**Background**

Metalworking factories weld frames and brackets in batches, and skilled welders are scarce. They need a floor-mounted robot arm for gas-shielded wire welding. It serves two stations in turn: one is loaded while the other is welded. Each station has a positioner that turns the seam upward. The robot comes complete with wire feeder, wire spool, compressed-air unit and hose support. The factory's own fitters look after it with ordinary tools.

**Goals**

- Carry 10 kg with its centre within 60 mm of the tool flange.
- Reach 1.8 m from the robot's upright axis to the flange.
- Swing through at least 240° to serve both stations.
- Tilt the tool through 160° and turn it through 320°.
- Move the main joints at 50°/s or more, and the wrist joints at 90°/s or more.
- Return to a seam within 0.5 mm.
- Hold still when power fails, and end any runaway on mechanical stops.
- Keep wire and torch electrically insulated from the robot.

**Constraints**

- Volume is 60 a year. This is a middle-priced product: cost matters, but not ahead of uptime.
- The pedestal, without cables, fits a floor pad 750 mm square and takes four M16 anchors.
- Nothing rigid stands higher than 3.0 m.
- The whole robot weighs under 400 kg, for the factory's hoist.
- The tool flange follows ISO 9409-1-50-4-M6. Wire comes on 200 mm, 5 kg spools to EN ISO 544.
- A separate control cabinet supplies 140 V DC at 8 A (16 A peak) for each main drive, 48 V DC at 4 A (5 A peak) for each small drive, and 24 V and 5 V DC for brakes, switches and position signals. The welding power source supplies the wire feeder.
- It works two shifts a day in smoke, dust and weld spatter.
- The maker is a general machine works. It can't pay for dies or metal moulds at this volume, and welded frames come out slightly warped.

---

**What the work asks of the arm**

The hard case is 10 kg at full stretch. Its centre lies 150 mm from the wrist's pitch axis to the flange, plus 60 mm: 10 × 9.81 × 0.21 = 21 Nm. The hand adds about 2 Nm.

A torch is symmetrical about its wire, so I use five axes: waist, shoulder, elbow, wrist pitch and tool roll. A sixth would add weight at the worst place. The price is that the wire, mounted 20° off the roll axis, leans at most 20° out of the arm's vertical plane. The positioners must turn the work for the rest.

**Getting 1.8 m of reach from a small pedestal**

The shoulder stands 300 mm ahead of the waist axis and 1,070 mm up. The lower arm is 800 mm long, the forearm 1,000 mm and the hand 150 mm. With the lower arm leaning 45° and the forearm level, the flange reaches 300 + 566 + 1,000 + 150 = 2,016 mm.

**Keeping the elbow's drive off the elbow**

A motor and reducer at the elbow would be simple, but 10 kg there costs the shoulder 10 × 9.81 × 0.566 = 56 Nm. Instead the elbow's drive sits on the turret and turns a crank on the shoulder axis. Two 800 mm rods make parallelograms with the lower arm. The forearm's moment then goes to the crank, and the shoulder carries only its weight.

The rods join the forearm 165 mm ahead of the elbow and 135 mm behind it, so one pulls while the other pushes. A generous 245 Nm at the tightest opening, 35°, puts about 1.6 kN in the front rod. The crank pins are 0.8 mm eccentric and are turned until both rods go on freely.

**Screws for shoulder and elbow**

A reducer on the shoulder axis would compete for room with the crank. I use a 25 × 10 ball screw on a 250 mm lever for each joint, driven by a 750 W motor through a 22:55 belt.

- **Shoulder need:** forearm, hand and load, about 45 kg at 566 mm, give 250 Nm. The lower arm adds about 77 Nm.
- **Balancer:** its spring returns about 110 Nm at full lean, which leaves some 217 Nm to hold.
- **Shoulder supply:** at the end of the stroke the screw's lever shrinks to 173 mm. The motor still gives 2.4 × 2.5 × 109 × 0.85 = 556 Nm, rated at 550.
- **Elbow:** the load gives 10 × 9.81 × 1.21 = 119 Nm. Hand and forearm bring it to no more than 245 Nm, against 490 Nm rated at the worst angle.
- **Speed:** 60°/s needs about 3,900 rpm at mid-stroke. The motor's limit is 4,000, so there is little left.

The brake sits on the screw, not the motor, so once applied it holds the arm even with a broken belt. Its 8 Nm holds 8 × 628 × 0.173 = 870 Nm at the shoulder. A belt that breaks in motion finds it open, and the encoder on the motor misses the fall. Before release, each screw needs a speed sensor, and the brake must close as soon as screw and motor disagree. Bellows cover both screws against spatter.

**A waist that turns between stations**

A 160:1 strain-wave set gives 2.4 × 160 × 0.73 = 280 Nm, and the motor peaks at twice that. With an estimated inertia of 160 kg·m², the peak reaches 75°/s in about 0.4 s. A crossed roller bearing, 115 × 240 × 28, carries the tilting moment in one row. Two polyurethane buffers meet a pinned steel block 5° beyond the ±135° range.

**A lower arm that lets the forearm's tail through**

The wrist motors stand behind the elbow, where they balance part of the forearm. Their gear case reaches 290 mm to the side where the lower arm lies. A single central beam would be struck, so the arm is a fork. The gear case is 156 mm wide and swings between arm covers 230 mm apart. The rods run in the space beside it.

The fork is two A356 sand castings, joined by a bridge near the shoulder with four M10 screws and two dowels. The castings have at least 1.2° of draft and machined bearing seats. The elbow turns in a preloaded angular-contact pair on one side. A ball bearing floats on the other, so heat and tolerances don't load the fork.

**A slim wrist driven from behind**

Two 150 W motors drive shafts that run side by side through the forearm. In the wrist, 3:1 bevel gears lead to strain-wave sets of 50:1, rated 25 Nm for pitch and 16 Nm for roll. Roll needs 10 × 9.81 × 0.06 = 6 Nm.

The roll shaft turns at 3,750 rpm at full roll speed. Both shafts are 10 mm steel tubes with a 6.2 mm bore. The bore raises the whirling speed by 18% over solid bar, to an estimated 5,100 rpm with the steady bearing in place. The wrist's two halves are identical, so one milling job makes both.

Pitch ends on two rubber rods, 30 mm thick and 40 mm long, which sit in round pockets between the halves. The hand meets them 3.9° beyond its ±84°. A hard stop would let the motor's momentum overload the reducer: at 110°/s the armature carries some 3 J, hand and load another 1 J. I estimate that a rod takes these 4 J in 5 mm, with 2.2 kN on a lever of 33 mm, or 73 Nm. About three quarters of that, 55 Nm, pass through the reducer, which bears 98 Nm for a moment. A motor that still pushes adds its own torque, so the control cuts its power as soon as the hand leaves its range, 35 ms before the rods. A runaway that the control misses can still overload the reducer, as the motor's peak makes it 55 + 56 = 111 Nm. Pitch therefore needs limit switches like the main joints', wired into the stop circuit.

**Where the welding gear rides**

On the forearm, feeder and full spool would add 13 kg, or 72 Nm at the shoulder. On the floor, the torch hose would have to follow the waist's whole swing. They and the compressed-air unit ride on the turret, with a 2.8 m hose to the torch, held up by a spring retractor on a bent 32 mm steel boom.

Feeder and spool sit on acetal, and the torch bracket on a phenolic disc, because all three are at welding voltage.

**Making 60 a year without dies**

- **Pedestal:** drum and neck are sand-cast iron on a welded tube frame.
- **Turret:** mainly laser-cut S235, welded. A pad under its deck is faced and bored afterwards, and both shoulder bores are cut from that seat in one clamping. Warping therefore doesn't reach the bearings.
- **Forearm:** welded aluminium tube and plate, with elbow pads faced and bored after welding.
- **Link rods:** laser-cut aluminium, 15 mm thick, with both bearing seats bored in one set-up.
- **Crank:** steel plates on an aluminium hub and collar, reamed as a bolted stack and kept as a set.
- **Shafts, pins and drive cases:** mostly turned C45; the splined pitch shaft is 42CrMo4, and the two long drive shafts are ground tube.

Motors, brakes, reducers, ball screws, bearings, belts, feeder and torch are bought.

**Cables, assembly and service**

Power and signals have separate sockets on the pedestal and separate conduits to the turret. They run up opposite arm halves and cross the elbow in conduits.

The pedestal and waist come first, then the turret. The arm is built complete with forearm, crank and both ball screws, lowered between the turret's cheeks, and held by pushing in the shoulder shaft. The screws' drive cases and motors, balancer, welding gear and rear housing follow, then the cables. The belted motors slide ±3 mm in slots for tensioning, and lids on the gear case open onto the wrist belts.

**Check against the brief**

- **Payload:** met, 10 kg within 60 mm of the flange; pitch holds 23 of 25 Nm. At 200 mm it falls to 6 kg.
- **Reach:** met, 2,016 mm.
- **Swing:** met, 270°.
- **Tool movement:** met at the joints, 168° of tilt and 360° of turn, which the stop still to come at roll will shorten. At full tilt with the torch turned toward the forearm, its hose has little room to bend; that pose is to be tested.
- **Speed:** met, 75, 60 and 60°/s at the main joints, 110 and 150°/s at the wrist.
- **Return within 0.5 mm:** to be tested. I estimate that 10 kg at full reach bends the turret by 0.4 mm at the tool.
- **Holding without power:** met with whole belts, as every axis has a brake; missed when a belt breaks. At the screws, the place of the speed sensor and its cable has to be worked out, because the belt wraps the pulley and the brake covers its face. The wrist's brakes are on the motors, so a broken belt there frees the joint. Before release they must move to the drive shafts, with speed sensors like the screws'; room at the gear case has to be found.
- **Mechanical stops:** fitted at waist, shoulder, elbow and pitch, and to be tested at full speed; missed at roll, which relies on the control. Roll needs a buffered stop before release, as a hard one would let the motor's momentum overload the reducer. It will lose some of its 360° but must keep 320°, so a dog, two buffers and their travel have to find room in 40°. At the waist, a runaway at the motor's limit of 4,000 rpm means 150°/s and ½ × 160 × 2.62² = 549 J, but the buffers are sized for 140 J at 75°/s. They must grow, or an overspeed trip outside the control must cut the motor.
- **Insulation:** provided at feeder, spool and torch; to be tested.
- **Floor pad and anchors:** met, 670 mm across the feet, with four 18 mm holes.
- **Height:** met, 2.70 m at the boom; the torch, raised as far as it goes, reaches about the same.
- **Mass:** met on an estimate of 340 kg.
- **Flange, spool and cabinet supply:** met, with four M6 on a 50 mm circle, a 50 mm spindle for the spool's 50.5 mm bore, and motors for 140 V 8 A and 48 V 4 A.
- **Two shifts in spatter:** to be tested. The elbow motor's full peak at 35° opening could put about 10 kN in the front rod, about twice the static rating of its small bearings, so the control limits the motor by the opening angle and keeps the rod at 4 kN or less. At 35° that leaves 245 × 4 / 1.6 = 610 Nm, 2.5 times what the load needs.
- **No dies or metal moulds:** met; the sand castings need patterns and core boxes.
- **Ordinary tools:** met for tensioning the belts, which takes hex keys, and at the screws a prop under the arm, as the brake comes off with the belt housing; open for the balancer, whose spring needs a press and a puller. A clamp to hold it closed has to be designed for the fitters.
- **Cost:** not costed; bought parts, castings and machining have to be priced at 60 a year before release.

The torch bracket has no breakaway, so a collision bends the bracket or loads the wrist. The mount is simple and rigid, but this stays open: it needs a breakaway coupling with a switch in the stop circuit, whose weight counts toward the 10 kg.

The model doesn't yet include the changes needed before release: it still has the wrist's brakes on the motors, and lacks the speed sensors for the screws and wrist drive shafts, the buffered stop at roll, pitch's limit switches, the waist's runaway protection and the torch's breakaway.

design.py (build123d, millimetres) builds the pieces and their assembly, and ends with product, the parts list, where each made piece names the folder of its shop programs. Part 1 of 6:

FILE: design.py
"""Five-axis electric arc-welding robot for 10 kg, with its wire feeder, spool, air unit and hose boom."""
import math
from contextlib import contextmanager
from functools import cache

from build123d import *


def sin(angle):
    return math.sin(math.radians(angle))


def cos(angle):
    return math.cos(math.radians(angle))


def tan(angle):
    return math.tan(math.radians(angle))


def polar(radius, angle, centre=(0, 0)):
    return centre[0] + radius * cos(angle), centre[1] + radius * sin(angle)


def circle_of(diameter, count, start=0, centre=(0, 0)):
    return [polar(diameter / 2, start + 360 * k / count, centre) for k in range(count)]


def grid(xs, ys):
    return [(x, y) for x in xs for y in ys]


def level(spots, z):
    return [(x, y, z) for x, y in spots]


# ---------------------------------------------------------------- axes and links
BASE_TURN = 130
SHOULDER = (-300, 1070)
ARM, FOREARM, HAND = 800, 1000, 150
LEAN, DROOP, PITCH = 42, 65, 25  # lower arm from upright, forearm below level, hand from the forearm
WAIST_SWING, LEAN_MOST, PITCH_SWING, ROLL_SWING = 135, 45, 84, 180
OPEN_LEAST, OPEN_MOST = 35, 135  # angle between the two arms
DROOP_LEAST, DROOP_MOST = -25, 75
TRIP, OPEN_OVERRUN, OVERRUN = 1, 2, 3  # degrees from the end of a range to its limit switch, to the elbow's buffers and to those on the screws
OPENING = 90 + LEAN - DROOP
ELBOW = polar(ARM, 90 + LEAN, SHOULDER)
WRIST = polar(FOREARM, 180 + DROOP, ELBOW)

# ---------------------------------------------------------------- base and pedestal
BASE_W, BASE_H, BASE_TUBE, BASE_WALL, BASE_SHEET = 570, 225, 50, 3, 3
FOOT, FOOT_T, FOOT_Y, ANCHOR_HOLE = 50, 15, 110, 18
SEAT_T, SEAT_BORE = 12, 480
DRUM_Z = BASE_H + SEAT_T
DRUM_D, DRUM_STEP, DRUM_TOP_D, DRUM_H, DRUM_WALL, DRUM_DECK = 590, 135, 460, 263, 7, 14
DRUM_BOLTS = [polar(268, corner + side) for corner in (45, 135, 225, 315) for side in (-10, 10)]  # M16
PORT_Z, PORT_Y, PORT_FACE = 205, 36, 240  # conduit ports
PANEL_Z, PANEL_FACE, PANEL_W, PANEL_H, PANEL_T, PANEL_RIM = 66, 299, 250, 116, 3, 15  # connector plate over the drum's service opening
PANEL_BOLTS, PANEL_SOCKETS, SOCKET_M = grid((-117, 117), (-40, 40)), grid((-45, 45), (0,)), 42
DRUM_VENTS = circle_of(330, 4)  # they also hold the casting on the machine
DRAFT = 1.2
NECK_D, NECK_WALL, NECK_SPIGOT = 296, 9, 220
NECK_Z = DRUM_Z + DRUM_H
NECK_BOLTS, NECK_BORE, NECK_FLOOR = circle_of(254, 8, 22.5), 200, NECK_Z + 24  # M10
RATING_AT, RATING_ARC, RATING_Z, RATING_H, RATING_T = 140, 80, 580, 18, 1  # the rating plate, rolled to the neck
RATING_SCREWS = [Vector(*polar(1, angle)) for angle in (3, RATING_ARC - 3)]

# ---------------------------------------------------------------- waist drive
SLEW_BORE, SLEW_OD, SLEW_W, SLEW_Z = 115, 240, 28, 715
SLEW_INNER, SLEW_OUTER = circle_of(139, 12, 15), circle_of(217, 12, 15)
NECK_TOP, NECK_CEILING = SLEW_Z + 4, SLEW_Z - 29
NECK_ROOM = [(NECK_D - 2 * NECK_WALL, NECK_CEILING, 2.5), (NECK_D - 2 * NECK_WALL, NECK_FLOOR, 5)]
POT_D, POT_FLANGE, POT_SEAT, POT_FLOOR = 166, 192, SLEW_Z - 16, SLEW_Z - 59
POT_BOLTS = circle_of(179, 8)
SPLINE_Z = SLEW_Z - 20
HUB_D, DECK_PILOT, CARRIER_T = 160, 25, 12
MOUNT_D, MOUNT_W, MOUNT_T, MOUNT_PILOT = 158, 118, 8, 116  # the motor comes out downward on this flange, whose flats pass between the base's rails
MOUNT_BOLTS = [polar(70, angle) for angle in (30, 150, 210, 330)]
MOTOR_SEAL_D, MOTOR_SEAL_W, MOUNT_TOP = 24, 6, 10
O_RING_CORD, O_RING_Z, O_GROOVE_D, O_GROOVE_W = 2, 4.5, 112.9, 2.7  # ISO 3601-2, static, squeezed by 22%
BEARING_NIPPLE, GREASE_OUTLET = (-75, 0), (-47, 0)  # the reducer's nipple is on the axis; the outlet stands open while either is fed
GREASE_WAYS = {BEARING_NIPPLE: 4, GREASE_OUTLET: 8}
WAIST_LIMIT, WAIST_STOP = WAIST_SWING + TRIP, WAIST_SWING + 5
DOG_W, DOG_H, BUFFER_D, BUFFER_L, BUFFER_X, BUFFER_Z = 18, 40, 36, 55, 138, 744  # a buffer takes the unbraked turret's 140 J in 25 mm, with 11 kN
BLOCK, BLOCK_HALF, BLOCK_H, BLOCK_BOLTS, BLOCK_PIN = (122, 156), 32, 36, grid((133,), (-21, 21)), (134, 0)
SWITCH_R = 130
LIMIT_AT = 180 - WAIST_LIMIT - math.degrees(math.asin(DOG_W / 2 / SWITCH_R))
WAIST_SWITCHES = [polar(SWITCH_R, angle) for angle in (180, LIMIT_AT, -LIMIT_AT)]
# strain-wave sets: ratio, outside, width, bolt circle, bolts, their size, cup depth, pitch circle, boss, its bore, bolt circle, bolts, their size, hub height, hub, bore
WAVE = {size: dict(zip("ratio od w pcd n m cup pd boss pilot bpcd bn bm p hub bore".split(), row)) for size, row in {
    45: (160, 155, 19, 140, 12, 8, 31.3, 114.3, 72, 32, 54, 8, 12, 8.2, 42, 14),
    20: (50, 70, 7.5, 62, 8, 3, 21.3, 50.8, 32, 17, 24, 8, 4, 4.7, 33, 25),
    17: (50, 60, 6.5, 54, 6, 3, 21.4, 43.2, 27.2, 11, 19, 6, 4, 4.6, 18, 8)}.items()}

# ---------------------------------------------------------------- turret and rear housing
DECK_TOP, DECK_T, DECK_D, DECK_END = 780, 15, 380, 320
DECK_Z = DECK_TOP - DECK_T
WAIST_PAD_D, WAIST_PAD_W, WAIST_PAD_T = HUB_D + 20, 148, 7  # under the deck, with two flats for the jaws
SKIRT_Z, SKIRT_T, SKIRT_PORT, SKIRT_PORT_Z = 688, 5, 230, 724
CHEEK_IN, CHEEK_T, CHEEK_HALF, CHEEK_TOP, NOSE_Z, NOSE_T = 156, 10, 105, 1182, 615, 5
CHEEK_OUT = CHEEK_IN + CHEEK_T
BEAM_IN, BEAM_T, BEAM_Z, BEAM_TOP = 100, 8, 712, 802
# The beam plates run on over the deck as webs, from the screws' cradles to the nose: 10 kg at full reach bends the turret by 0.4 at the tool
NEAR_WEB_TOP, FAR_WEB_TOP, WEB_HEEL = 860, 940, 275
WEB_WINDOW, WINDOW_L, WINDOW_H = (20, 801), 84, 30  # for the arm's cables
CROSS_X, CROSS_Z, RIB_Z = -206, 680, 655  # with nose plate and cheeks the cross plates make a box under the deck
REAR_IN, REAR_T, REAR_TOP, REAR_END, REAR_SILL = BEAM_IN + BEAM_T, 2, 1196, 580, 1120
REAR_BACK = [(410, BEAM_Z), (500, REAR_SILL), (REAR_END, REAR_SILL), (REAR_END, REAR_TOP)]
REAR_FRONT = [(325, REAR_TOP), (280, 1000)]
REAR_BOLTS = grid((338, 385), (732, 785))
REAR_PORTS = grid((542,), (-62.5, 62.5))
LID_BARS, LID_SCREW_Y = (350, 560), 85
TIE_BARS, TIE_STEP = [(480, REAR_TOP - 6), (325, 1082)], 12.5  # cables are tied to them
DRUM_EARTH, TRAY_EARTH = polar(185, 135), (0, -80)
TRAY, TRAY_T = (428, 1037), 6  # shelf of the junction board
BOARD, BOARD_HOLES, BOARD_LIFT = (70, 90, 1.6), grid((-29, 29), (-39, 39)), 8
TERMINAL_W, TERMINAL_L, TERMINAL_H, TERMINAL_LID, TERMINAL_WALL, TERMINAL_BOLTS = 80, 120, 70, 15, 3, grid((-34, 34), (-54, 54))  # the board's box
TERMINAL_PORTS = {20: ((10, TERMINAL_L / 2, 54), (0, 1, 0)), 12: ((-TERMINAL_W / 2, 0, 54), (-1, 0, 0))}  # by thread: place and way out
BOX_W, BOX_H, BOX_D, BOX_ROOF, BOX_Z = 60, 110, 54, 3, 955  # shoulder switch box
BOX_BOLTS = [(-22, 47), (22, -30)]
FIXTURE_HOLES = grid((SHOULDER[0],), (920, 965))  # screws steady the cheeks through them while both are bored, in one clamping on the waist seat
CAM_R, CAM_W, CAM_T, CAM_HALF, SWITCH_GAP = 80, 11, 2, LEAN_MOST + TRIP, 1  # the shoulder's switch sees this cam for as long as the arm is in range
BEAM_SCREWS, REAR_VENTS, SKIRT_PLUG = [(224, 712), (306, 727)], [(332, 370, 1167), (370, 392, 987)], (280, 735)

# ---------------------------------------------------------------- screw drives of shoulder and elbow
LEVER, PIVOT, DRIVE_Y = 250, (250, 886), 50
CRANK_LEVER = 60  # from the crank's front arm
SCREW_D, LEAD, TIP_D = 25, 10, 15
CASE_HALF, CASE_FRONT, CASE_BACK, CASE_STEP, THRUST_W = 35, 14, -28, -18, 12
BELT_SPAN, TAKE_UP, SLOT_W = 95.1, 3, 6  # a belted motor slides in slots, so far each way
BELT_Z, BELT_W, BELT_PITCH, SCREW_TEETH, MOTOR_TEETH = -48, 25, 5, 55, 22  # the motor's peak pulls 274 N, and the teeth in mesh bear 440
CASE_ENDS = (-58, BELT_SPAN + 52)
CASE_D, CASE_BOLTS, CASE_DOWELS, RETAINER_BOLTS = 76, grid((-25, 25), (-26, 26)), grid((-27, 27), (0,)), circle_of(55, 4, 45)
NIP = 0.5  # a bearing's cover stands so far off its housing, and so clamps the rings
RETAINER_Z, RETAINER_T, LOCK_NUT_Z = CASE_FRONT + NIP, 8, CASE_BACK - 0.5
GUARD_H, GUARD_ROOF, GUARD_HALF = 50, 8, 49
GUARD_BOLTS, GUARD_DOWELS = grid((CASE_ENDS[0] + 9, CASE_ENDS[1] - 9), (-22, 22)), grid((CASE_ENDS[0] + 6, CASE_ENDS[1] - 6), (0,))
BRAKE_Z, BRAKE_D, BRAKE_L, BRAKE_BOLTS, BRAKE_SOCKET = CASE_BACK - GUARD_H, 87, 42.3, circle_of(72, 3, 60), (54, 0, 30)
MOTOR_D, MOTOR_L, MOTOR_PILOT, MOTOR_SHAFT = 95, 250, 50, 14  # IEC 56 B14 face
MOTOR_BOLTS, ARM_MOTOR_BOLTS = circle_of(65, 4, 45), circle_of(65, 4)  # a belted motor's screws stand between and beside the belt's runs
MOTOR_SOCKETS, MOTOR_SOCKET_TOP = (-185, -230), 64
NUT_D, NUT_SEAT, NUT_TAIL, NUT_NOSE, CUFF_D, CUFF_L = 40, 18, -55, 52, 39, 12
BELLOWS_WALL, BELLOWS_NECK, BAND_W, BELLOWS_LENGTHS = 1.5, 12, 7, ((120, 850), (80, 600))  # shut and open, behind and before the nut
END_BUFFER_D, END_BUFFER_L, BUFFER_CUP, STOP_WASHER_T, TIP_CAP_L = 36, 50, 8, 5, 22
NUT_BOLTS = [polar(25.5, angle) for angle in (0, 45, 135, 180, 225, 315)]
YOKE_HALF, BUSH_BORE, BUSH_OD, BUSH_FLANGE = 28, 20, 24, 2
PLATE = 12  # levers, cranks and cradles
FORK_HALF = YOKE_HALF + BUSH_FLANGE
FORK_BOLTS, PIN_D, PIN_SEAT, LEVER_T = (95, 150), 18, 5.5, 11.6
CRADLE_IN = CASE_HALF + BUSH_FLANGE + 0.5
CRADLE_BOLTS = grid((-42, 42), (-37, 37))  # a cradle is two halves, which slide onto the case's trunnions


def nut_reach(angle):
    """From a screw drive's pivot to its nut, when its lever stands at this angle."""
    return round(math.dist(PIVOT, polar(LEVER, angle, SHOULDER)), 1)


NUT_NEAREST = nut_reach(270 + LEAN_MOST + OVERRUN)
NUT_FARTHEST = {"shoulder": nut_reach(270 - LEAN_MOST - OVERRUN), "elbow": nut_reach(180 + CRANK_LEVER + DROOP_LEAST - OVERRUN)}
SCREW_END = NUT_FARTHEST["elbow"] + NUT_NOSE + END_BUFFER_L
STOP_TUBE_Z, TIP_Z = RETAINER_Z + RETAINER_T, SCREW_END + STOP_WASHER_T
STOP_TUBE_L, STOP_TUBE_BORE = NUT_NEAREST + NUT_TAIL - END_BUFFER_L - STOP_TUBE_Z, 28

# ---------------------------------------------------------------- lower arm, crank, rods, balancer
ARM_OUT, ARM_ROOT_R, ARM_TIP_R = 152, 92, 64
SKIN, RIM, PAN, BOSS_H, BOSS_D = 7, 8, 35, 40, 100
SEAT_D, SEAT_DEPTH, TAPER_W, AXLE, AXLE_SEAL, SEAL_W = 68, 28, 19, 40, 50, 8  # taper roller bearings 32008
TAPER_Y = ARM_OUT - SEAT_DEPTH
PAIR_W = 15  # the elbow's bearings: a pair of 7008 locates it on the near side, and a 6008 floats on the far side
BRIDGE, BRIDGE_SIDES = (140, 340), (-36, 50)  # the box that joins the arm's halves lies between the link rods
TIES, ARM_DOWELS = grid((159, 321), (-17, 31)), grid((250,), (-22, 36))
TIE_GRIP = 80
ELBOW_BUFFER_X, ELBOW_BUFFER_D, ELBOW_BUFFER_L = 178, 50, 40  # on the bridge's sides
# The bell crank has a sector. One switch on the turret and one on the arm see it for as long as the forearm's droop and the arms' opening are in range
SECTOR_R, SECTOR, SECTOR_SWITCH_Y = 115, (-TRIP, DROOP_MOST - DROOP_LEAST + TRIP), 93
CRANK_SWITCH, ELBOW_SWITCH_AT = polar(104, 180 + DROOP_MOST, SHOULDER), 180 - OPEN_LEAST
ELBOW_SWITCH, ELBOW_SWITCH_BOLTS = polar(74, ELBOW_SWITCH_AT), [polar(42, ELBOW_SWITCH_AT + side) for side in (-12, 12)]
SWITCH_BRACKET_T = 4
COVER, COVER_T, COVER_SCREWS = (350, 740), 2, (370, 545, 720)
CAP_D, CAP_H, CAP_BOLTS = 124, 30, circle_of(85, 3, 60)
ARM_SOCKET = (700, -27)
ARM_DRAINS = grid((-68,), (-20, 20))  # they also hold the casting on the machine
ARM_CLIPS, NOTCH_AT, NOTCH_W = ((60, 64), (430, 44)), 133, 40  # the way of the cables
SHAFT_BOLTS = circle_of(70, 3, 90)
FRONT_PIN, REAR_PIN = 165, -135
PIN_FLANGE, PIN_PILOT, PIN_PILOT_L, PIN_SCREW_GRIP, PIN_BOLTS = 56, 20, 12, 5, circle_of(40, 4, 45)  # of the forearm's rod pins
CRANK_IN, CRANK_HUB_D, CRANK_BOLTS, CRANK_DOWELS = 80, 96, circle_of(79, 6, 30), circle_of(79, 2)
INNER_CRANK_Y, THROW = FORK_HALF - DRIVE_Y, 0.8  # the crank pins are eccentric, and are turned until both rods go on freely
ROD_W, ROD_EYE, ROD_T, ROD_Y = 50, 58, 15, 93
ANCHOR, BALANCER_PIN, BALANCER_Y = 88, 560, 214
CAN_D, CAN_BORE, CAN_FROM, CAN_TO, CAN_PLUG = 60, 52, 42, 400, 20
SPRING_WIRE, SPRING_D, SPRING_COILS, SPRING_FREE, SPRING_L = 7, 50, 24, 375, 250

# ---------------------------------------------------------------- forearm and gear case
BEAM_W, BEAM_WALL, ROOT, NOSE, END_T = 120, 5, -60, 640, 15
PAD_T = CRANK_IN - BEAM_W / 2
STUB_BOLTS = circle_of(74, 6, 30)
TUBE_D, TUBE_WALL = 100, 3
SHAFT_D, SHAFT_BORE, SHAFT_Y = 10, 6.2, 37  # the wrist's drive shafts are tubes, so that they run well below their whirling speed
STEADY_T, STEADY_SCREW_Z = 26, 18  # the disc that carries their middle bearings
BEAM_VENTS = grid((-33, 33), (576,))  # in the beam's underside
KEEPERS = grid((-13.5,), (-SHAFT_Y, SHAFT_Y))  # washers that keep their bearings in
GEAR_CASE, GEAR_HALF, GEAR_H, GEAR_WALL, GEAR_FLOOR, MOTOR_PLATE_T = (-60, 290), 78, 172, 6, 11, 10
GEAR_BOLTS = grid((-47, 125, 277), (-65, 65))
ROOT_BOLTS, ROOT_DOWELS, LEAD_HOLE = grid((-36, 36), (-20, 20)), [(-14, 0), (14, 0)], (38, -44)
HATCH, HATCH_T, HATCH_BOLTS = (72, 282), 3, grid((84, 262), (-45, 45))
EARS, EAR_W, EAR_NECK = ((95, -180), (15, 174)), 40, 58
PITCH_MOTOR, ROLL_MOTOR = (55, -SHAFT_Y), (198.7, SHAFT_Y)
SMALL_MOTOR_D, SMALL_MOTOR_L, TACHO_D, TACHO_L = 60, 190, 46, 100
SMALL_MOTOR_BOLTS, SMALL_SOCKET_Z, SMALL_SOCKET_TOP = circle_of(75, 4, 45), 175, 44
WRIST_BELT_Z, WRIST_BELT_W = 162, 10
ENCODER_BOLTS = circle_of(42, 3, 30, ROLL_MOTOR)
LID_AT, LID_HALF, LID_T, LID_ROOF, LID_BEVEL, LID_GRIP, LID_BOLTS = 116, 54, 28, 4, 6, 20, grid((-40, 30), (-49, 49))  # service lid on the gear case
SIDE_LID, SIDE_LID_BOLTS = (127, 85), grid((-37, 37), (-16, 16))
COUPLING_D, COUPLING_L, COUPLINGS, COUPLING_SCREWS = 19, 26, (14, 129), (5, 21)  # between the roll's encoder and its motor
PLATE_GROMMET, SHAFT_CAP_H, SHAFT_CAP_BOLTS = (110, -20), 42, circle_of(28, 2, 90)

# ---------------------------------------------------------------- wrist
WRIST_R, WRIST_HALF, WRIST_SLOT, SLOT_FLOOR, WRIST_WAIST = 56, 54, 21, -40, 46
SOCKET, TONGUE_END, TONGUE_OUT, TONGUE_HALF = -120, -175, 57, 38
TONGUE_BOLTS = grid((-162, -134), (8,))
HALF_BOLTS, HALF_DOWEL, HALF_BOLT_Y = (-105, -65), -85, 32
GEAR_ROOM, GEAR_ROOM_Z, PINION_SEAT, PINION_FLOOR = 76, 30, -43, 25
WRIST_BOLTS = circle_of(96, 4, 45)
RING_TOP, WRIST_CAP_TOP, PITCH_SPLINE, PITCH_END, FLAG_T = 76, 112, 71.2, 103, 3
FLAG_PIN = (13, 0)
SERRATION, SERRATIONS, SERRATION_GRIP = 0.5, 28, 0.02  # module, teeth and flank interference of the pitch shaft's involute spline
MUFF_D, MUFF_END, MUFF_SCREW, SPIGOT_L = 17, 143, 133, 20  # a pinion shaft's head takes the end of its drive shaft; from the pitch axis
TILT_R, TILT_HALF, TILT_END, TRUNNION_D, TRUNNION_SEAT, TRUNNION_END = 30, 20, 58, 52, 14, SHAFT_Y
PITCH_BUFFER, PITCH_BUFFER_D = (-44, 28), 30  # rubber rods between the wrist's halves; their axes lie behind the slot's floor, which keeps them in
TRUNNION_BOLTS = [polar(20, angle) for angle in (60, 120, 180, 240, 300)]
QUILL_D, QUILL_BOLTS, ROLL_D, ROLL_FACE, ROLL_STEP, ROLL_END = 23, grid((-15, 15), (-11, 11)), 80, 72, 90, 135
ROLL_BOLTS = circle_of(71, 4, 45)
KEY_SLOT, KEY_SLOT_W, KEY_SLOT_DEPTH = [(0, -8), (0, -23)], 4, 4.5  # in the quill's face, where a key reaches the wave generator's set screw
FLANGE_D, FLANGE_BOLTS = 63, circle_of(50, 4, 45)  # ISO 9409-1-50-4-M6
INSULATOR_D, INSULATOR_T, INSULATOR_FLOOR, WASHER_T, BRACKET_T, BRACKET_W = 70, 16, 6, 1.6, 5, 36
BRACKET_DOWELS = grid((-11, 16), (0,))  # unequal, so that the bracket fits one way only
TORCH_AT, TORCH_TILT, TORCH_TOP = (-105, 242), 20, -122

# ---------------------------------------------------------------- welding gear
FRAME_TUBE, FRAME_WALL, FRAME_Y = 30, 2, (330, 190)
FRAME_FOOT, FRAME_FOOT_T, FRAME_BOLTS = (-146, -12), 12, [(-108, -128), (-28, -128), (-80, -155), (-28, -160)]
SILL_TOP = DECK_TOP + FRAME_FOOT_T + FRAME_TUBE
POST_X, BRACE_X = -104, -36
SHELF, SLOPE, SHELF_T, MAT_T, SHELF_L = (-80, 1184), 18, 3, 5, 410
RAIL_LENGTH, GUSSET_T, AIR_INLET = 440, 8, (0, 30, -50)
FEEDER_L, FEEDER_H, FEEDER_W, FEEDER_Y, FEEDER_OUTLET = 347, 190, 190, 260, 135
FEEDER_BOLTS, HOOD_BOLTS = grid((40, 307), (-35, 35)), grid((20, 327), (12,))
STAY, STAY_L, GUIDE_D, GUIDE_L, GUIDE_TILT = (-115, 1082), 555, 45, 130, 22
SPOOL, STEM_Y, SPOOL_COVER_D, SPOOL_COVER_W = (382, 352), 200, 250, 96
SHELL_T, SPOOL_W, SPINDLE_D, SPINDLE_COLLAR, SPINDLE_FLAT = 2.5, 55, 50, 18, 1.5
BOOM_FOOT, BOOM_TILT, BOOM_D, BOOM_L, BOOM_R, BOOM_TIP = (-185, 1198), 21.5, 32, 1480, 150, 85
BOOM_SOCKET_D, BOOM_SOCKET_L, BOOM_BOLTS = 40, 125, (20, 105)
HANGER_AT, HANGER_TURN, ROPE_OFF, SADDLE_Z, HOSE_D = 50, 30, 36, 1828, 24
SADDLE_R, SADDLE_ARC = 100, 50
EYE_R, EYE_WIRE, SLING_L, SLING_W, SLING_ROPE = 14, 8, 288, 36, 4
AIR_AT, AIR_STEP = (-27, 983), 95

# ---------------------------------------------------------------- materials and finishes
STEEL, SHEET, C45, IRON = "mild steel S235", "steel DC01", "steel C45", "cast iron"
ALU, ALU_SHEET, ALU_CAST = "aluminium 6061-T6", "aluminium 5052-H32", "aluminium A356"
ORANGE, BLUE, GREY, RED, DARK, YELLOW = "#cc7a12 paint", "#46698c paint", "#66828f paint", "#a82a28 paint", "#26282a paint", "#b39a2c paint"
BRIGHT, BLACKENED = "bright steel", "blackened steel"

COARSE = {3: 0.5, 4: 0.7, 5: 0.8, 6: 1, 8: 1.25, 10: 1.5, 12: 1.75, 16: 2}
CLEAR = {3: 3.4, 4: 4.5, 5: 5.5, 6: 6.6, 8: 9, 10: 11, 12: 13.5, 16: 17.5}
HEAD = {3: 5.5, 4: 7, 5: 8.5, 6: 10, 8: 13, 10: 16, 12: 18, 16: 24}
KEY = {3: 2.5, 4: 3, 5: 4, 6: 5, 8: 6, 10: 8, 12: 10, 16: 14}
PLAY = 0.04  # comes off every pilot and running journal
SNUG = 0.01  # comes off a pilot that centres a gear or takes a reversing load
PIN_GRIP, CAP_GRIP = 0.015, 0.02  # of an m6 pin, and of a light cap on a bearing
DOWEL_POSITION = 0.02  # the zone of a dowel hole that is not reamed together with its mate
FLAT = 0.5  # comes off the wrist's shafts where they carry a hub
CLIP_REACH = 15  # from a cable to the screw of its clip
X, Y, Z = Vector(1, 0, 0), Vector(0, 1, 0), Vector(0, 0, 1)
LOW = (Align.CENTER, Align.CENTER, Align.MIN)

# ================================================================ features that many pieces share
MAKERS, ENTRIES, FEATURES, _building = {}, {}, {}, []


def piece(name, **entry):
    """Enters a piece in the parts list, and keeps its holes, threads and turned section for the workshop."""
    def enter(build):
        @cache
        def make():
            _building.append(FEATURES.setdefault(name, {"holes": [], "threads": []}))
            part = build()
            _building.pop()
            return part
        make.name = name
        ENTRIES.setdefault(name, entry)
        return MAKERS.setdefault(name, make)
    return enter


def made(name, material, finish, **more):
    return piece(name, folder=name.lower().replace(" ", "_"), material=material, finish=finish, **more)


def bought(name, what, material, finish, grams, **more):
    return piece(name, bought=what, material=material, finish=finish, grams=grams, **more)


def at(spot, way=Z, across=None):
    return Plane(origin=spot, x_dir=across, z_dir=way).location


def thread(d, pitch, start, end, male=True):
    start, end = (p if isinstance(p, (tuple, Vector)) else (0, 0, p) for p in (start, end))
    _building[-1]["threads"].append({"male": male, "d": d, "pitch": pitch, "from": list(start), "to": list(end)})


def half_section(*corners):
    """The section of a turned piece, from (diameter, z) corners; a third number chamfers that corner."""
    spots, points = [Vector(c[0] / 2, c[1]) for c in corners], []
    for k, corner in enumerate(corners):
        beside = (spots[k - 1], spots[(k + 1) % len(spots)])
        points += [spots[k] + (other - spots[k]).normalized() * corner[2] for other in beside] if len(corner) > 2 else [spots[k]]
    points = [(round(p.X, 5), round(p.Y, 5)) for p in points]
    if _building:
        _building[-1].setdefault("section", points)
    with BuildSketch(Plane.XZ, mode=Mode.PRIVATE) as section:
        Polygon(*points, align=None)
    return section.sketch


def outline(*corners, plane=Plane.XY):
    """A polygon; a third number rounds that corner."""
    turning = sum(a[0] * b[1] - b[0] * a[1] for a, b in zip(corners, corners[1:] + corners[:1]))
    with BuildSketch(plane, mode=Mode.PRIVATE) as sketch:
        Polygon(*[c[:2] for c in corners][::1 if turning > 0 else -1], align=None)
        for corner in corners:
            if len(corner) > 2:
                fillet(sketch.vertices().sort_by_distance((*corner[:2], 0))[0], corner[2])
    return sketch.sketch


def lobe(a, ra, b, rb, plane=Plane.XY):
    """Two circles and the tangents that join them."""
    way = math.degrees(math.atan2(b[1] - a[1], b[0] - a[0]))
    off = math.degrees(math.acos((ra - rb) / math.dist(a, b)))
    with BuildSketch(plane, mode=Mode.PRIVATE) as sketch:
        with BuildLine():
            Line(polar(ra, way - off, a), polar(rb, way - off, b))
            ThreePointArc(polar(rb, way - off, b), polar(rb, way, b), polar(rb, way + off, b))
            Line(polar(rb, way + off, b), polar(ra, way + off, a))
            ThreePointArc(polar(ra, way + off, a), polar(ra, way + 180, a), polar(ra, way - off, a))
        make_face()
    return sketch.sketch


def oblong(x0, x1, y0, y1, radius=0, plane=Plane.XY):
    return outline(*[(x, y, radius)[:3 if radius else 2] for x, y in ((x0, y0), (x1, y0), (x1, y1), (x0, y1))], plane=plane)


def slot(spot, width, plane=Plane.XY):
    """For a belted motor, along x."""
    return lobe((spot[0] - TAKE_UP, spot[1]), width / 2, (spot[0] + TAKE_UP, spot[1]), width / 2, plane)


def shaft_flat(d, low, high, turn=0, depth=FLAT):
    """A flat that looks toward +y, or is turned from there."""
    extrude(oblong(-d, d, d / 2 - depth, d, plane=Plane.XY.offset(low).rotated((0, 0, turn))), high - low, mode=Mode.SUBTRACT)
    _building[-1].setdefault("flats", []).append(dict(d=d, low=low, high=high, turn=turn, depth=depth))


def flatted_bore(d, depth=FLAT):
    """A bore right through, with a flat toward +y."""
    with BuildSketch(mode=Mode.PRIVATE) as bore:
        Circle(d / 2)
        with Locations((0, d - depth)):
            Rectangle(d, d, mode=Mode.SUBTRACT)
    extrude(bore.sketch, 100, both=True, mode=Mode.SUBTRACT)


def rod(d, start, length, way=Z, mode=Mode.ADD):
    with Locations(at(start if isinstance(start, (tuple, Vector)) else (0, 0, start), way)):
        Cylinder(d / 2, length, align=LOW, mode=mode)


def hexagon(flats, z, height, mode=Mode.ADD):
    extrude(outline(*circle_of(flats / cos(30), 6), plane=Plane.XY.offset(z)), height, mode=mode)


def drill(spots, way, d, depth, blind=False, tap=0, pitch=0, fit=False, flat=False, sink=0):
    """Holes that start at the spots. tap: length of a thread of size d; fit: reamed or bored H7; flat: flat floor; sink: diameter of a 90 degree countersink."""
    pitch = tap and (pitch or COARSE[d])
    core = round((d - pitch) * 20) / 20 if tap else d
    lead, end = -d / 6, depth if blind else depth + min(d / 6, 2)
    wall = [(sink, lead), (sink, 0), (d, (sink - d) / 2)] if sink else [(d, lead)]
    wall += [(d, tap), (core, tap), (core, end)] if tap and blind else [(d, end)]
    point = end + (0.3 * core if blind and not flat else 0)
    tool = Solid.revolve(Face(Wire.make_polygon([(w / 2, 0, z) for w, z in [(0, lead), *wall, (0, point)]])), 360, Axis.Z)
    ways = way if isinstance(way, list) else [way] * len(spots)
    add([at(spot, w) * tool for spot, w in zip(spots, ways)], mode=Mode.SUBTRACT)
    for spot, w in zip(spots, ways):
        _building[-1]["holes"].append(dict(at=Vector(spot), way=w, d=d, core=core, depth=depth, blind=blind, tap=tap, pitch=pitch, fit=fit, flat=flat, sink=sink))
        if tap:
            thread(d, pitch, Vector(spot), Vector(spot) + w * tap, male=False)


def tapped(spots, way, m, length, through=False, pitch=0):
    drill(spots, way, m, length if through else length + 3 * (pitch or COARSE[m]), blind=not through, tap=length, pitch=pitch)


def clearance(spots, way, m, depth, counterbore=0, countersunk=False):
    drill(spots, way, CLEAR[m], depth, sink=round(2.24 * m + 0.05, 1) * countersunk)
    if counterbore:
        drill(spots, way, HEAD[m] + 1, counterbore, blind=True, flat=True)


def seat(spots, way, d, depth, through=False):
    """An H7 bore with a lead-in."""
    drill(spots, way, d, depth, blind=not through, fit=True, flat=True, sink=d + 1)


def square_tube(width, wall, length, start=0, end=0):
    """Hollow section along z from 0; start and end are its mitres, which lean toward x."""
    _building[-1]["saw"] = dict(section={"type": "box", "w": width, "h": width, "wall": wall, "r": 2 * wall}, length=length, start=start, end=end)
    below, half = Plane.XY.offset(-width), width / 2
    extrude(oblong(-half, half, -half, half, 2 * wall, below), length + 2 * width)
    extrude(oblong(wall - half, half - wall, wall - half, half - wall, wall, below), length + 2 * width, mode=Mode.SUBTRACT)
    cuts = outline((-width, -width * tan(start)), (width, width * tan(start)), (width, length + width * tan(end)), (-width, length - width * tan(end)), plane=Plane.XZ)
    extrude(cuts, width, both=True, mode=Mode.INTERSECT)


def round_tube(d, wall, length):
    _building[-1]["saw"] = dict(section={"type": "tube", "d": d, "wall": wall} if wall else {"type": "round", "d": d}, length=length, start=0, end=0)
    rod(d, 0, length)
    if wall:
        rod(d - 2 * wall, 0, length, mode=Mode.SUBTRACT)


def folded(points, t, radius, width):
    """A strip, width along z, that is folded along the points; its metal lies to their left."""
    _building[-1]["fold"] = dict(points=points, t=t, radius=radius, width=width)
    spots = [Vector(p) for p in points]
    ways = [(b - a).normalized() for a, b in zip(spots, spots[1:])]
    right, left = [points[0]], [tuple(spots[0] + Z.cross(ways[0]) * t)[:2]]
    for spot, a, b in zip(spots[1:], ways, ways[1:]):
        inner, to_left = spot + Z.cross(a + b) * (t / (1 + a.dot(b))), a.cross(b).Z > 0
        right.append((spot.X, spot.Y, radius + t * to_left))
        left.append((inner.X, inner.Y, radius + t * (not to_left)))
    extrude(outline(*right, points[-1], tuple(spots[-1] + Z.cross(ways[-1]) * t)[:2], *left[::-1]), width / 2, both=True)


# ================================================================ standard parts
def cap_screw(m, length):
    @piece(f"Cap screw M{m}x{length}", bought=f"ISO4762 M{m}x{length}")
    def make_cap_screw():
        with BuildPart() as screw:
            revolve(half_section((0, -length), (m, -length, 0.075 * m), (m, 0), (HEAD[m], 0), (HEAD[m], m, 0.1 * m), (0, m)), Axis.Z)
            hexagon(KEY[m], 0.45 * m, m, Mode.SUBTRACT)
        return screw.part
    return make_cap_screw


def button_screw(m, length):
    @piece(f"Button screw M{m}x{length}", bought=f"ISO7380 M{m}x{length}")
    def make_button_screw():
        with BuildPart() as screw:
            revolve(half_section((0, -length), (m, -length, 0.1 * m), (m, 0), (1.9 * m, 0), (1.9 * m, 0.1 * m), (1.5 * m, 0.36 * m), (0.8 * m, 0.55 * m), (0, 0.55 * m)), Axis.Z)
            hexagon(0.6 * m, 0.15 * m, m, Mode.SUBTRACT)
        return screw.part
    return make_button_screw


def sunk_screw(m, length):
    @piece(f"Countersunk screw M{m}x{length}", bought=f"ISO10642 M{m}x{length}")
    def make_sunk_screw():
        with BuildPart() as screw:
            revolve(half_section((0, -length), (m, -length, 0.1 * m), (m, -0.62 * m), (2.24 * m, 0), (0, 0)), Axis.Z)
            hexagon(0.6 * m, -0.44 * m, m, Mode.SUBTRACT)
        return screw.part
    return make_sunk_screw


def set_screw(m, length):
    @piece(f"Set screw M{m}x{length}", bought=f"ISO4026 M{m}x{length}")
    def make_set_screw():
        with BuildPart() as screw:
            revolve(half_section((0, -length), (m, -length, 0.12 * m), (m, 0), (0, 0)), Axis.Z)
            hexagon(m / 2, -0.39 * length, length, Mode.SUBTRACT)
        return screw.part
    return make_set_screw


def nut(m, flats, height):
    @piece(f"Nut M{m}", bought=f"ISO4032 M{m}")
    def make_nut():
        with BuildPart() as body:
            hexagon(flats, 0, height)
            Hole(m / 2)
        return body.part
    return make_nut


def dowel(d, length):
    @piece(f"Dowel {d}x{length}", bought=f"ISO2338 {d}x{length}")
    def make_dowel():
        with BuildPart() as pin:
            revolve(half_section((0, 0), (d, 0, 0.5), (d, length, 0.5), (0, length)), Axis.Z)
        return pin.part
    return make_dowel


def hard_dowel(d, length):
    @bought(f"Hardened pin {d}x{length}", f"hardened parallel pin ISO 8734, {d} m6 x {length}", "hardened steel", BRIGHT, round(0.0062 * d * d * length))
    def make_hard_dowel():
        with BuildPart() as pin:
            revolve(half_section((0, 0), (d + PIN_GRIP, 0, 0.5), (d + PIN_GRIP, length, 0.5), (0, length)), Axis.Z)
        return pin.part
    return make_hard_dowel


def washer(m, bore, t):
    @piece(f"Washer M{m}", bought=f"ISO7089 M{m}")
    def make_washer():
        with BuildPart() as ring:
            rod(2 * m, 0, t)
            Hole(bore / 2)
        return ring.part
    return make_washer


def stop_buffer(name, what, material, finish, grams, d, length, m, stud):
    @bought(name, f"{what} {d} x {length}, stud M{m} x {stud}", material, finish, grams)
    def make_stop_buffer():
        with BuildPart() as buffer:
            revolve(half_section((0, -stud), (m, -stud, 0.8), (m, 0), (d, 0), (d, length, 1), (0, length)), Axis.Z)
        thread(m, COARSE[m], -stud, 0)
        return buffer.part
    return make_stop_buffer


@bought("Key plug", "blanking plug for a hole of 8, PE", "HDPE", "black plastic", 0.3)
def make_key_plug():
    with BuildPart() as plug:
        revolve(half_section((0, -2.8), (8.06, -2.8, 0.4), (8.06, 0), (12, 0), (12, 1.5, 0.6), (0, 1.5)), Axis.Z)
    return plug.part


def plain_ring(name, what, material, finish, grams, bore, od, width):
    @bought(name, what, material, finish, grams)
    def make_ring():
        with BuildPart() as ring:
            revolve(half_section((bore, 0), (od, 0), (od, width), (bore, width)), Axis.Z)
        return ring.part
    return make_ring


def lock_nut(size, d, pitch, od, height, grams):
    @bought(f"Lock nut {size}", f"slotted lock nut {size}, M{d} x {pitch}, self-locking", "steel", BLACKENED, grams)
    def make_lock_nut():
        with BuildPart() as body:
            revolve(half_section((d, 0), (d + 7, 0), (od, 1.5), (od, height, 0.5), (d, height)), Axis.Z)
            with PolarLocations(od / 2, 4):
                Box(4, 5, 3 * height, mode=Mode.SUBTRACT)
        thread(d, pitch, 0, height, male=False)
        return body.part
    return make_lock_nut


def ball_bearing(number, bore, od, width, what=None):
    """Outer and inner ring."""
    land = 0.32 * (od - bore)
    track = [(bore + land, 0.7 * width), (bore + 0.6 * land, 0.5 * width), (bore + land, 0.3 * width)]
    grams = 0.0045 * (od ** 2 - bore ** 2) * width

    def entry(share):
        return dict(bought=f"{what} {number}, {bore} x {od} x {width}", material="bearing steel", finish=BRIGHT, grams=round(grams * share, 1)) if what else dict(bought=f"BEARING {number}")

    @piece(f"Bearing {number} outer ring", **entry(0.7))
    def make_outer_ring():
        inner = bore + land + 0.1
        with BuildPart() as ring:
            revolve(half_section((od - land, 0), (od, 0), (od, width), (od - land, width), (od - land, width - 0.3), (inner, width - 0.3), *[(d + 0.1, z) for d, z in track], (inner, 0.3), (od - land, 0.3)), Axis.Z)
        return ring.part

    @piece(f"Bearing {number} inner ring", **entry(0.3))
    def make_inner_ring():
        with BuildPart() as ring:
            revolve(half_section((bore, 0), (bore + land, 0), *track[::-1], (bore + land, width), (bore, width)), Axis.Z)
        return ring.part
    return make_outer_ring, make_inner_ring


BEARING_688, BEARING_6800, BEARING_6805, BEARING_6004 = ball_bearing(688, 8, 16, 5), ball_bearing(6800, 10, 19, 5), ball_bearing(6805, 25, 37, 7), ball_bearing(6004, 20, 42, 12)
BEARING_6902, BEARING_6008 = ball_bearing(6902, 15, 28, 7), ball_bearing(6008, AXLE, SEAT_D, PAIR_W, "sealed ball bearing")
BEARING_6700, BEARING_6702, BEARING_6908 = (ball_bearing(*size, "sealed ball bearing") for size in ((6700, 10, 15, 4), (6702, 15, 21, 4), (6908, 40, 62, 12)))
BEARING_7004, BEARING_7008 = (ball_bearing(*size, "sealed angular contact ball bearing, matched for preload back to back,") for size in ((7004, 20, 42, THRUST_W), (7008, AXLE, SEAT_D, PAIR_W)))
BEARING_71806 = ball_bearing(71806, 30, 42, 7, "angular contact ball bearing, 25 degrees,")
TAPER = "taper roller bearing 32008, 40 x 68 x 19"


@bought("Taper bearing outer ring", TAPER, "bearing steel", BRIGHT, 89)
def make_taper_outer_ring():
    with BuildPart() as ring:
        revolve(half_section((56.5, 0), (SEAT_D, 0, 0.6), (SEAT_D, 14.5), (63.6, 14.5)), Axis.Z)
    return ring.part


@bought("Taper bearing inner ring", TAPER, "bearing steel", BRIGHT, 181)
def make_taper_inner_ring():
    with BuildPart() as ring:
        revolve(half_section((AXLE, 0), (47, 0), (47, 1.5), (57.1, 1.5), (63.5, 14.5), (53, 16), (53, TAPER_W), (AXLE, TAPER_W, 0.6)), Axis.Z)
    return ring.part


SLEW = "bolted crossed roller bearing 115 x 240 x 28, plain holes, static 135 kN"
SLEW_TRACK = (SLEW_BORE + SLEW_OD) / 2


@bought("Waist bearing outer ring", SLEW, "bearing steel", BRIGHT, 4000)
def make_waist_outer_ring():
    track = SLEW_TRACK + 0.1
    with BuildPart() as ring:
        revolve(half_section((track, 0), (SLEW_OD, 0, 1.4), (SLEW_OD, SLEW_W, 1.4), (track, SLEW_W), (track, 22), (track + 16, 14), (track, 6)), Axis.Z)
        clearance(level(SLEW_OUTER, SLEW_W), -Z, 8, SLEW_W)
    return ring.part


@bought("Waist bearing inner ring", SLEW, "bearing steel", BRIGHT, 2800)
def make_waist_inner_ring():
    with BuildPart() as ring:
        revolve(half_section((SLEW_BORE, 0, 1.4), (SLEW_TRACK, 0), (SLEW_TRACK, 6), (SLEW_TRACK + 16, 14), (SLEW_TRACK, 22), (SLEW_TRACK, SLEW_W), (SLEW_BORE, SLEW_W, 1.4)), Axis.Z)
        tapped(level(SLEW_INNER, SLEW_W), -Z, 8, SLEW_W, through=True)
    return ring.part


def lip_seal(shaft, od, width):
    @bought(f"Lip seal {shaft}x{od}", f"rotary shaft seal {shaft} x {od} x {width}, type A, nbr", "rubber", "black rubber", round(0.0016 * (od ** 2 - shaft ** 2) * width))
    def make_lip_seal():
        lip = (od - shaft) / 4
        with BuildPart() as seal:
            revolve(half_section((shaft + lip, width), (od, width), (od, 0, 0.4), (od - lip, 0), (od - lip, 0.7 * width), (shaft + 2 * lip, 0.7 * width), (shaft + lip, 0.1 * width), (shaft, 0.2 * width), (shaft, 0.35 * width)), Axis.Z)
        return seal.part
    return make_lip_seal


@bought("O-ring 112x2", "O-ring ISO 3601, 112 x 2, nbr 70", "rubber", "black rubber", 1.4, flexible=True)
def make_o_ring():
    with BuildPart() as ring:
        Torus((O_GROOVE_D + O_RING_CORD) / 2, O_RING_CORD / 2)
    return ring.part


@bought("Grease nipple", "grease nipple DIN 71412 A, M6 x 1", "zinc steel", "zinc steel", 3)
def make_grease_nipple():
    with BuildPart() as nipple:
        revolve(half_section((0, -5.5), (6, -5.5, 0.5), (6, 3), (4.5, 5), (4.5, 6), (6.5, 7), (6.5, 8), (4, 10), (0, 10)), Axis.Z)
        hexagon(7, 0, 3)
    thread(6, COARSE[6], -5.5, 0)
    return nipple.part


@bought("Grease plug", "screw plug DIN 908, M10 x 1", "zinc steel", "zinc steel", 7)
def make_grease_plug():
    with BuildPart() as plug:
        revolve(half_section((0, -8), (10, -8, 0.6), (10, 0), (14, 0), (14, 3, 0.4), (0, 3)), Axis.Z)
        hexagon(5, -2, 5, Mode.SUBTRACT)
    thread(10, 1, -8, 0)
    return plug.part


def circlip(shaft, groove, t, lug, back, gap, grams):
    @bought(f"Circlip {shaft}", f"shaft circlip DIN 471 {shaft} x {t}, groove {groove} x {t + 0.1:.1f}", "spring steel", "blackened spring steel", grams)
    def make_circlip():
        inner, hole, wide = groove / 2, 2, 4
        across = gap / 2 + wide / 2
        with BuildPart() as ring:
            with BuildSketch() as flat:
                with Locations((0, 0.2 * back)):
                    Circle(inner + 0.8 * back)  # off centre: the ring thins towards its lugs
                with Locations((-across, -0.6 * inner), (across, -0.6 * inner)):
                    Rectangle(wide, inner + lug, align=(Align.CENTER, Align.MAX))
                Circle(inner + lug, mode=Mode.INTERSECT)
                Circle(inner, mode=Mode.SUBTRACT)
                Rectangle(gap, inner + 2 * lug, align=(Align.CENTER, Align.MAX), mode=Mode.SUBTRACT)
                fillet(flat.vertices(), 0.15 * back)
                down = math.sqrt((inner + lug - hole) ** 2 - across ** 2)
                with Locations((-across, -down), (across, -down)):
                    Circle(hole / 2, mode=Mode.SUBTRACT)  # for the pliers
            extrude(amount=t)
        return ring.part
    return make_circlip


make_circlip_20 = circlip(20, 19, 1.2, 4, 2.6, 3.6, 1.308)


@bought("Flanged bush", "flanged sintered bronze bush 20 x 24 x 14, flange 30 x 2", "sintered bronze", "bronze", 18)
def make_flanged_bush():  # pressed in on a mandrel, which leaves its bore H7
    with BuildPart() as bush:
        revolve(half_section((BUSH_BORE, -PLATE), (BUSH_OD, -PLATE, 0.5), (BUSH_OD, 0), (30, 0), (30, BUSH_FLANGE), (BUSH_BORE, BUSH_FLANGE, 0.6)), Axis.Z)
    return bush.part


ROD_END = "male rod end M12, right-hand, bore 12, 17 kN"


@bought("Rod end body", ROD_END, "zinc steel", "zinc steel", 70)
def make_rod_end_body():
    with BuildPart() as end:
        Cylinder(16, 12)
        rod(12, (14, 0, 0), 40, X)
        Sphere(11.05, mode=Mode.SUBTRACT)
    thread(12, COARSE[12], (22, 0, 0), (54, 0, 0))
    return end.part


@bought("Rod end ball", ROD_END, "bearing steel", "chrome", 25)
def make_rod_end_ball():
    with BuildPart() as ball:
        Sphere(11)
        Box(30, 30, 16, mode=Mode.INTERSECT)
        Hole(6.02)
    return ball.part


# ================================================================ bought drive parts
def keyway(bore, z, length, mode=Mode.SUBTRACT):
    """A 5 mm parallel key, DIN 6885, toward +x, or the way for it in a hub."""
    room = 0.02 * (mode == Mode.SUBTRACT)
    extrude(oblong(0, bore / 2 + 2 + 10 * room, -2.5 - room, 2.5 + room, plane=Plane.XY.offset(z)), length, mode=mode)


KEYED = (MOTOR_SHAFT, 17)  # the other bores have a flat


def hub_bore(bore, z, length):
    if bore in KEYED:
        rod(bore, z, length, mode=Mode.SUBTRACT)
        keyway(bore, z, length)
    else:
        flatted_bore(bore)


def bore_name(bore):
    return f"bore {bore} with {'keyway' if bore in KEYED else 'flat'}"


def screw_seat(bore):
    """From a shaft's axis to where the set screw bears on it."""
    return bore / 2 - FLAT * (bore not in KEYED)


def strain_wave(size, axis, rated, grams):
    """Circular spline (z = 0 up), flexspline (its cup hangs below) and wave generator; the fine teeth are smooth faces."""
    s = WAVE[size]
    what = f"strain wave reducer, cup component set {size}, {s['ratio']} to 1, {rated} N m, {bore_name(s['bore'])}, cup bored {s['pilot']} H6"

    @bought(f"{axis} circular spline", what, "cast iron", "grey steel", grams[0])
    def make_circular_spline():
        with BuildPart() as ring:
            revolve(half_section((s["pd"], 0), (s["od"], 0, 0.6), (s["od"], s["w"], 0.6), (s["pd"], s["w"])), Axis.Z)
            clearance(level(circle_of(s["pcd"], s["n"]), 0), Z, s["m"], s["w"])
        return ring.part

    @bought(f"{axis} flexspline", what, "alloy steel", BRIGHT, grams[1])
    def make_flexspline():
        d, t, low = s["pd"] - 0.2, 0.012 * s["pd"], -s["cup"]
        with BuildPart() as cup:
            revolve(half_section((s["pilot"], low), (s["boss"], low), (s["boss"], low + t), (d, low + t, 3 * t), (d, s["w"]), (d - 2 * t, s["w"]), (d - 2 * t, low + 2 * t, 2.5 * t),
                                 (s["boss"], low + 2 * t), (s["boss"], low + cup_boss(size)), (s["pilot"], low + cup_boss(size))), Axis.Z)
            clearance(level(circle_of(s["bpcd"], s["bn"]), low), Z, s["bm"], cup_boss(size))
        return cup.part

    @bought(f"{axis} wave generator", what, "bearing steel", BRIGHT, grams[2])
    def make_wave_generator():
        d, top = 0.976 * s["pd"] - 0.4, s["w"] + s["p"]
        with BuildPart() as plug:
            revolve(half_section((0, 0), (d, 0), (d, s["w"] - 0.3), (0.9 * d, s["w"] - 0.3), (0.9 * d, s["w"] - 2), (0.8 * d, s["w"] - 2), (0.8 * d, s["w"] - 0.3),
                                 (s["hub"], s["w"] - 0.3), (s["hub"], top), (0, top)), Axis.Z)
            hub_bore(s["bore"], 0, top)
            m, spot = wave_screw(size)
            tapped([spot], -Y, m, s["hub"] / 2 - screw_seat(s["bore"]), through=True)
        return plug.part
    return make_circular_spline, make_flexspline, make_wave_generator


def wave_screw(size):
    """Size and mouth of the set screw's hole in a wave generator's hub."""
    s = WAVE[size]
    return 5 if s["bore"] == MOTOR_SHAFT else 3, (0, s["hub"] / 2, s["w"] + s["p"] / 2 + 0.2)


def cup_boss(size):
    return round(0.084 * WAVE[size]["pd"])


WAIST_WAVE, PITCH_WAVE, ROLL_WAVE = strain_wave(45, "Waist", 402, (1150, 480, 700)), strain_wave(20, "Pitch", 25, (130, 56, 70)), strain_wave(17, "Roll", 16, (70, 35, 55))
LARGE_MOTOR = "DC servo motor 140 V, 750 W and 2.4 N m at 3000 rpm, 4000 rpm at most, 8 A, with thermal protector, tachogenerator"
SMALL_SERVO = "DC servo motor 48 V 150 W, 0.48 N m at 3000 rpm, 4 A, with thermal protector, tachogenerator, RS-422 encoder 1000 lines and spring brake 24 V 1 N m, shaft 8 with flat"


def key_outline():
    return lobe((0, 18.5), 2.5, (0, 33.5), 2.5, Plane.YZ.offset(MOTOR_SHAFT / 2 - 3))


@bought("Key 5x5x20", "parallel key DIN 6885 A 5 x 5 x 20", "steel", BRIGHT, 4)
def make_key():
    with BuildPart() as key:
        extrude(key_outline(), 5)
    return key.part

def servo(name, what, grams, bolts, with_key=True):
    """Case and armature."""
    @bought(f"{name} motor", what, "steel", ORANGE, grams)
    def make_servo_case():
        with BuildPart() as case:
            revolve(half_section((MOTOR_SHAFT + 0.1, 2.5), (MOTOR_PILOT - PLAY, 2.5, 0.5), (MOTOR_PILOT - PLAY, 0), (MOTOR_D, 0, 1), (MOTOR_D, -165), (MOTOR_D - 3, -166), (MOTOR_D, -167),
                                 (MOTOR_D, -208), (MOTOR_D - 8, -210), (MOTOR_D - 8, -MOTOR_L, 3), (0, -MOTOR_L), (0, -241), (MOTOR_SHAFT + 0.1, -241), (MOTOR_SHAFT + 0.1, -161),
                                 (57, -161), (57, -19), (MOTOR_SHAFT + 0.1, -19)), Axis.Z)
            for z, d in zip(MOTOR_SOCKETS, (21, 15)):  # M17 power and M12 signal sockets
                rod(d, (40, 0, z), MOTOR_SOCKET_TOP - 40, X)
            tapped(level(bolts, 0), -Z, 5, 12)
        return case.part

    @bought(f"{name} armature", what, "steel", BRIGHT, 2000)
    def make_servo_armature():
        with BuildPart() as rotor:
            revolve(half_section((0, 40), (MOTOR_SHAFT, 40, 0.5), (MOTOR_SHAFT, -20), (56, -20), (56, -160), (MOTOR_SHAFT, -160), (MOTOR_SHAFT, -240), (0, -240)), Axis.Z)
            if with_key:
                keyway(MOTOR_SHAFT, 16, 20, Mode.ADD)
            else:
                extrude(key_outline(), 5, mode=Mode.SUBTRACT)
        return rotor.part
    return make_servo_case, make_servo_armature


WAIST_SERVO = servo("Waist", LARGE_MOTOR + ", RS-422 encoder 1000 lines and spring brake 24 V 4 N m", 5200, MOTOR_BOLTS, with_key=False)
ARM_SERVO = servo("Arm", LARGE_MOTOR + " and absolute multi-turn encoder, SSI, flange holes in line with the sockets", 4700, ARM_MOTOR_BOLTS)
BRAKE = "spring-applied holding brake 8 N m, 24 V 0.8 A, bore 14, 87 x 42.3, with flange and M12 socket"


@bought("Screw brake", BRAKE, "steel", "zinc steel", 1250)
def make_screw_brake():
    with BuildPart() as brake:
        revolve(half_section((25, 0), (BRAKE_D, 0, 0.5), (BRAKE_D, BRAKE_L, 1), (25, BRAKE_L), (25, 12.1), (64, 12.1), (64, 5.9), (25, 5.9)), Axis.Z)
        rod(15, BRAKE_SOCKET, 16, -X)
        clearance(level(BRAKE_BOLTS, 0), Z, 4, BRAKE_L)
    return brake.part


@bought("Brake disc", BRAKE, "steel", "grey steel", 90)
def make_brake_disc():
    with BuildPart() as disc:
        revolve(half_section((0, 6), (62, 6), (62, 12), (24, 12), (24, 24), (0, 24)), Axis.Z)
        hub_bore(MOTOR_SHAFT, 6, 18)
    return disc.part


@bought("Wrist motor case", SMALL_SERVO, "steel", "#4f7594 paint", 1500)
def make_wrist_motor_case():
    top = SMALL_MOTOR_L + TACHO_L
    with BuildPart() as case:
        extrude(oblong(-33, 33, -33, 33, 6), 8)
        revolve(half_section((0, -2.5), (MOTOR_PILOT - PLAY, -2.5, 0.5), (MOTOR_PILOT - PLAY, 0), (SMALL_MOTOR_D, 0), (SMALL_MOTOR_D, 36), (SMALL_MOTOR_D - 3, 38), (SMALL_MOTOR_D, 40),
                             (SMALL_MOTOR_D, 122), (SMALL_MOTOR_D - 3, 124), (SMALL_MOTOR_D, 126), (SMALL_MOTOR_D, SMALL_MOTOR_L, 2), (TACHO_D - 6, SMALL_MOTOR_L), (TACHO_D - 6, SMALL_MOTOR_L + 12),
                             (TACHO_D, SMALL_MOTOR_L + 12), (TACHO_D, top, 2), (0, top)), Axis.Z)
        revolve(half_section((0, -3), (8.1, -3), (8.1, 14), (33, 14), (33, 121), (8.1, 121), (8.1, 271), (0, 271)), Axis.Z, mode=Mode.SUBTRACT)
        for way in (-Y, Y):  # M12 power and signal sockets
            rod(15, way * 25 + Z * SMALL_SOCKET_Z, SMALL_SOCKET_TOP - 25, way)
        clearance(level(SMALL_MOTOR_BOLTS, 8), -Z, 5, 8)
    return case.part


@bought("Wrist motor armature", SMALL_SERVO, "steel", BRIGHT, 550)
def make_wrist_motor_armature():
    with BuildPart() as rotor:
        revolve(half_section((0, -38), (8, -38, 0.5), (8, 15), (32, 15), (32, 120), (8, 120), (8, 270), (0, 270)), Axis.Z)
        shaft_flat(8, -38, -5)
    return rotor.part


ENCODER = "absolute multi-turn encoder, 24 V, SSI, 68 across, shaft 8 with flat"


@bought("Roll encoder case", ENCODER, "aluminium", BLUE, 330)
def make_roll_encoder_case():
    with BuildPart() as case:
        revolve(half_section((8.1, 2), (24, 2), (24, 0), (68, 0, 1), (68, -38), (62, -40), (62, -80, 4), (0, -80), (0, -21), (8.1, -21)), Axis.Z)
        rod(15, (28, 0, -22), 16, X)
        tapped(level([(x - ROLL_MOTOR[0], y - ROLL_MOTOR[1]) for x, y in ENCODER_BOLTS], 0), -Z, 4, 8)
    return case.part


@bought("Roll encoder shaft", ENCODER, "stainless steel", BRIGHT, 20)
def make_roll_encoder_shaft():
    with BuildPart() as shaft:
        revolve(half_section((0, -20), (8, -20), (8, 28, 0.5), (0, 28)), Axis.Z)
        shaft_flat(8, 14, 28, 180)
    return shaft.part


@bought("Bellows coupling", "flexible metal bellows coupling 19 x 26, bores 8 with flat, 2 degrees", "aluminium", "aluminium", 14)
def make_bellows_coupling():
    folds = [(COUPLING_D - 4 * (k % 2), 9 + k) for k in range(9)]
    with BuildPart() as coupling:
        revolve(half_section((0, 0), (COUPLING_D, 0, 0.5), *folds, (COUPLING_D, COUPLING_L, 0.5), (0, COUPLING_L)), Axis.Z)
        flatted_bore(8)
        tapped([(0, COUPLING_D / 2, z) for z in COUPLING_SCREWS], -Y, 4, COUPLING_D / 2 - screw_seat(8), through=True)
    return coupling.part


BALL_SCREW = "ball screw and preloaded nut 25 x 10, thread 830 long, 29 kN, ends machined"


@bought("Ball screw", BALL_SCREW, "bearing steel", BRIGHT, 2900)
def make_ball_screw():
    tail, step, tip = BRAKE_Z - 25, BELT_Z + BELT_W / 2 + 0.5, TIP_Z + 6.5
    with BuildPart() as screw:
        revolve(half_section((0, tail), (MOTOR_SHAFT, tail, 0.5), (MOTOR_SHAFT, step - 34), (17, step - 34, 0.5), (17, step), (20, step, 0.5), (20, THRUST_W), (SCREW_D, THRUST_W),
                             (SCREW_D, SCREW_END, 1), (TIP_D, SCREW_END), (TIP_D, tip, 0.5), (0, tip)), Axis.Z)
        extrude(oblong(0, 9.6, -2.5, 2.5, plane=Plane.XY.offset(step - 28)), 25)  # the pulley's key
        keyway(MOTOR_SHAFT, tail + 2, 16, Mode.ADD)
        tapped([(0, 0, tip)], -Z, 8, 16)
    thread(SCREW_D, LEAD, 36, SCREW_END)
    thread(20, 1, step, CASE_BACK + 3)
    return screw.part


@bought("Ball nut", BALL_SCREW, "bearing steel", "grey steel", 572)
def make_ball_nut():
    with BuildPart() as body:
        revolve(half_section((SCREW_D + 0.1, NUT_TAIL), (NUT_D - PLAY, NUT_TAIL, 0.8), (NUT_D - PLAY, NUT_SEAT), (62, NUT_SEAT), (62, NUT_SEAT + 12),
                             (NUT_D - PLAY, NUT_SEAT + 12), (NUT_D - PLAY, NUT_NOSE, 0.8), (SCREW_D + 0.1, NUT_NOSE)), Axis.Z)
        Box(70, 48, 200, mode=Mode.INTERSECT)
        clearance(level(NUT_BOLTS, NUT_SEAT + 12), -Z, 6, 12)
    thread(SCREW_D, LEAD, NUT_TAIL, NUT_NOSE, male=False)
    return body.part
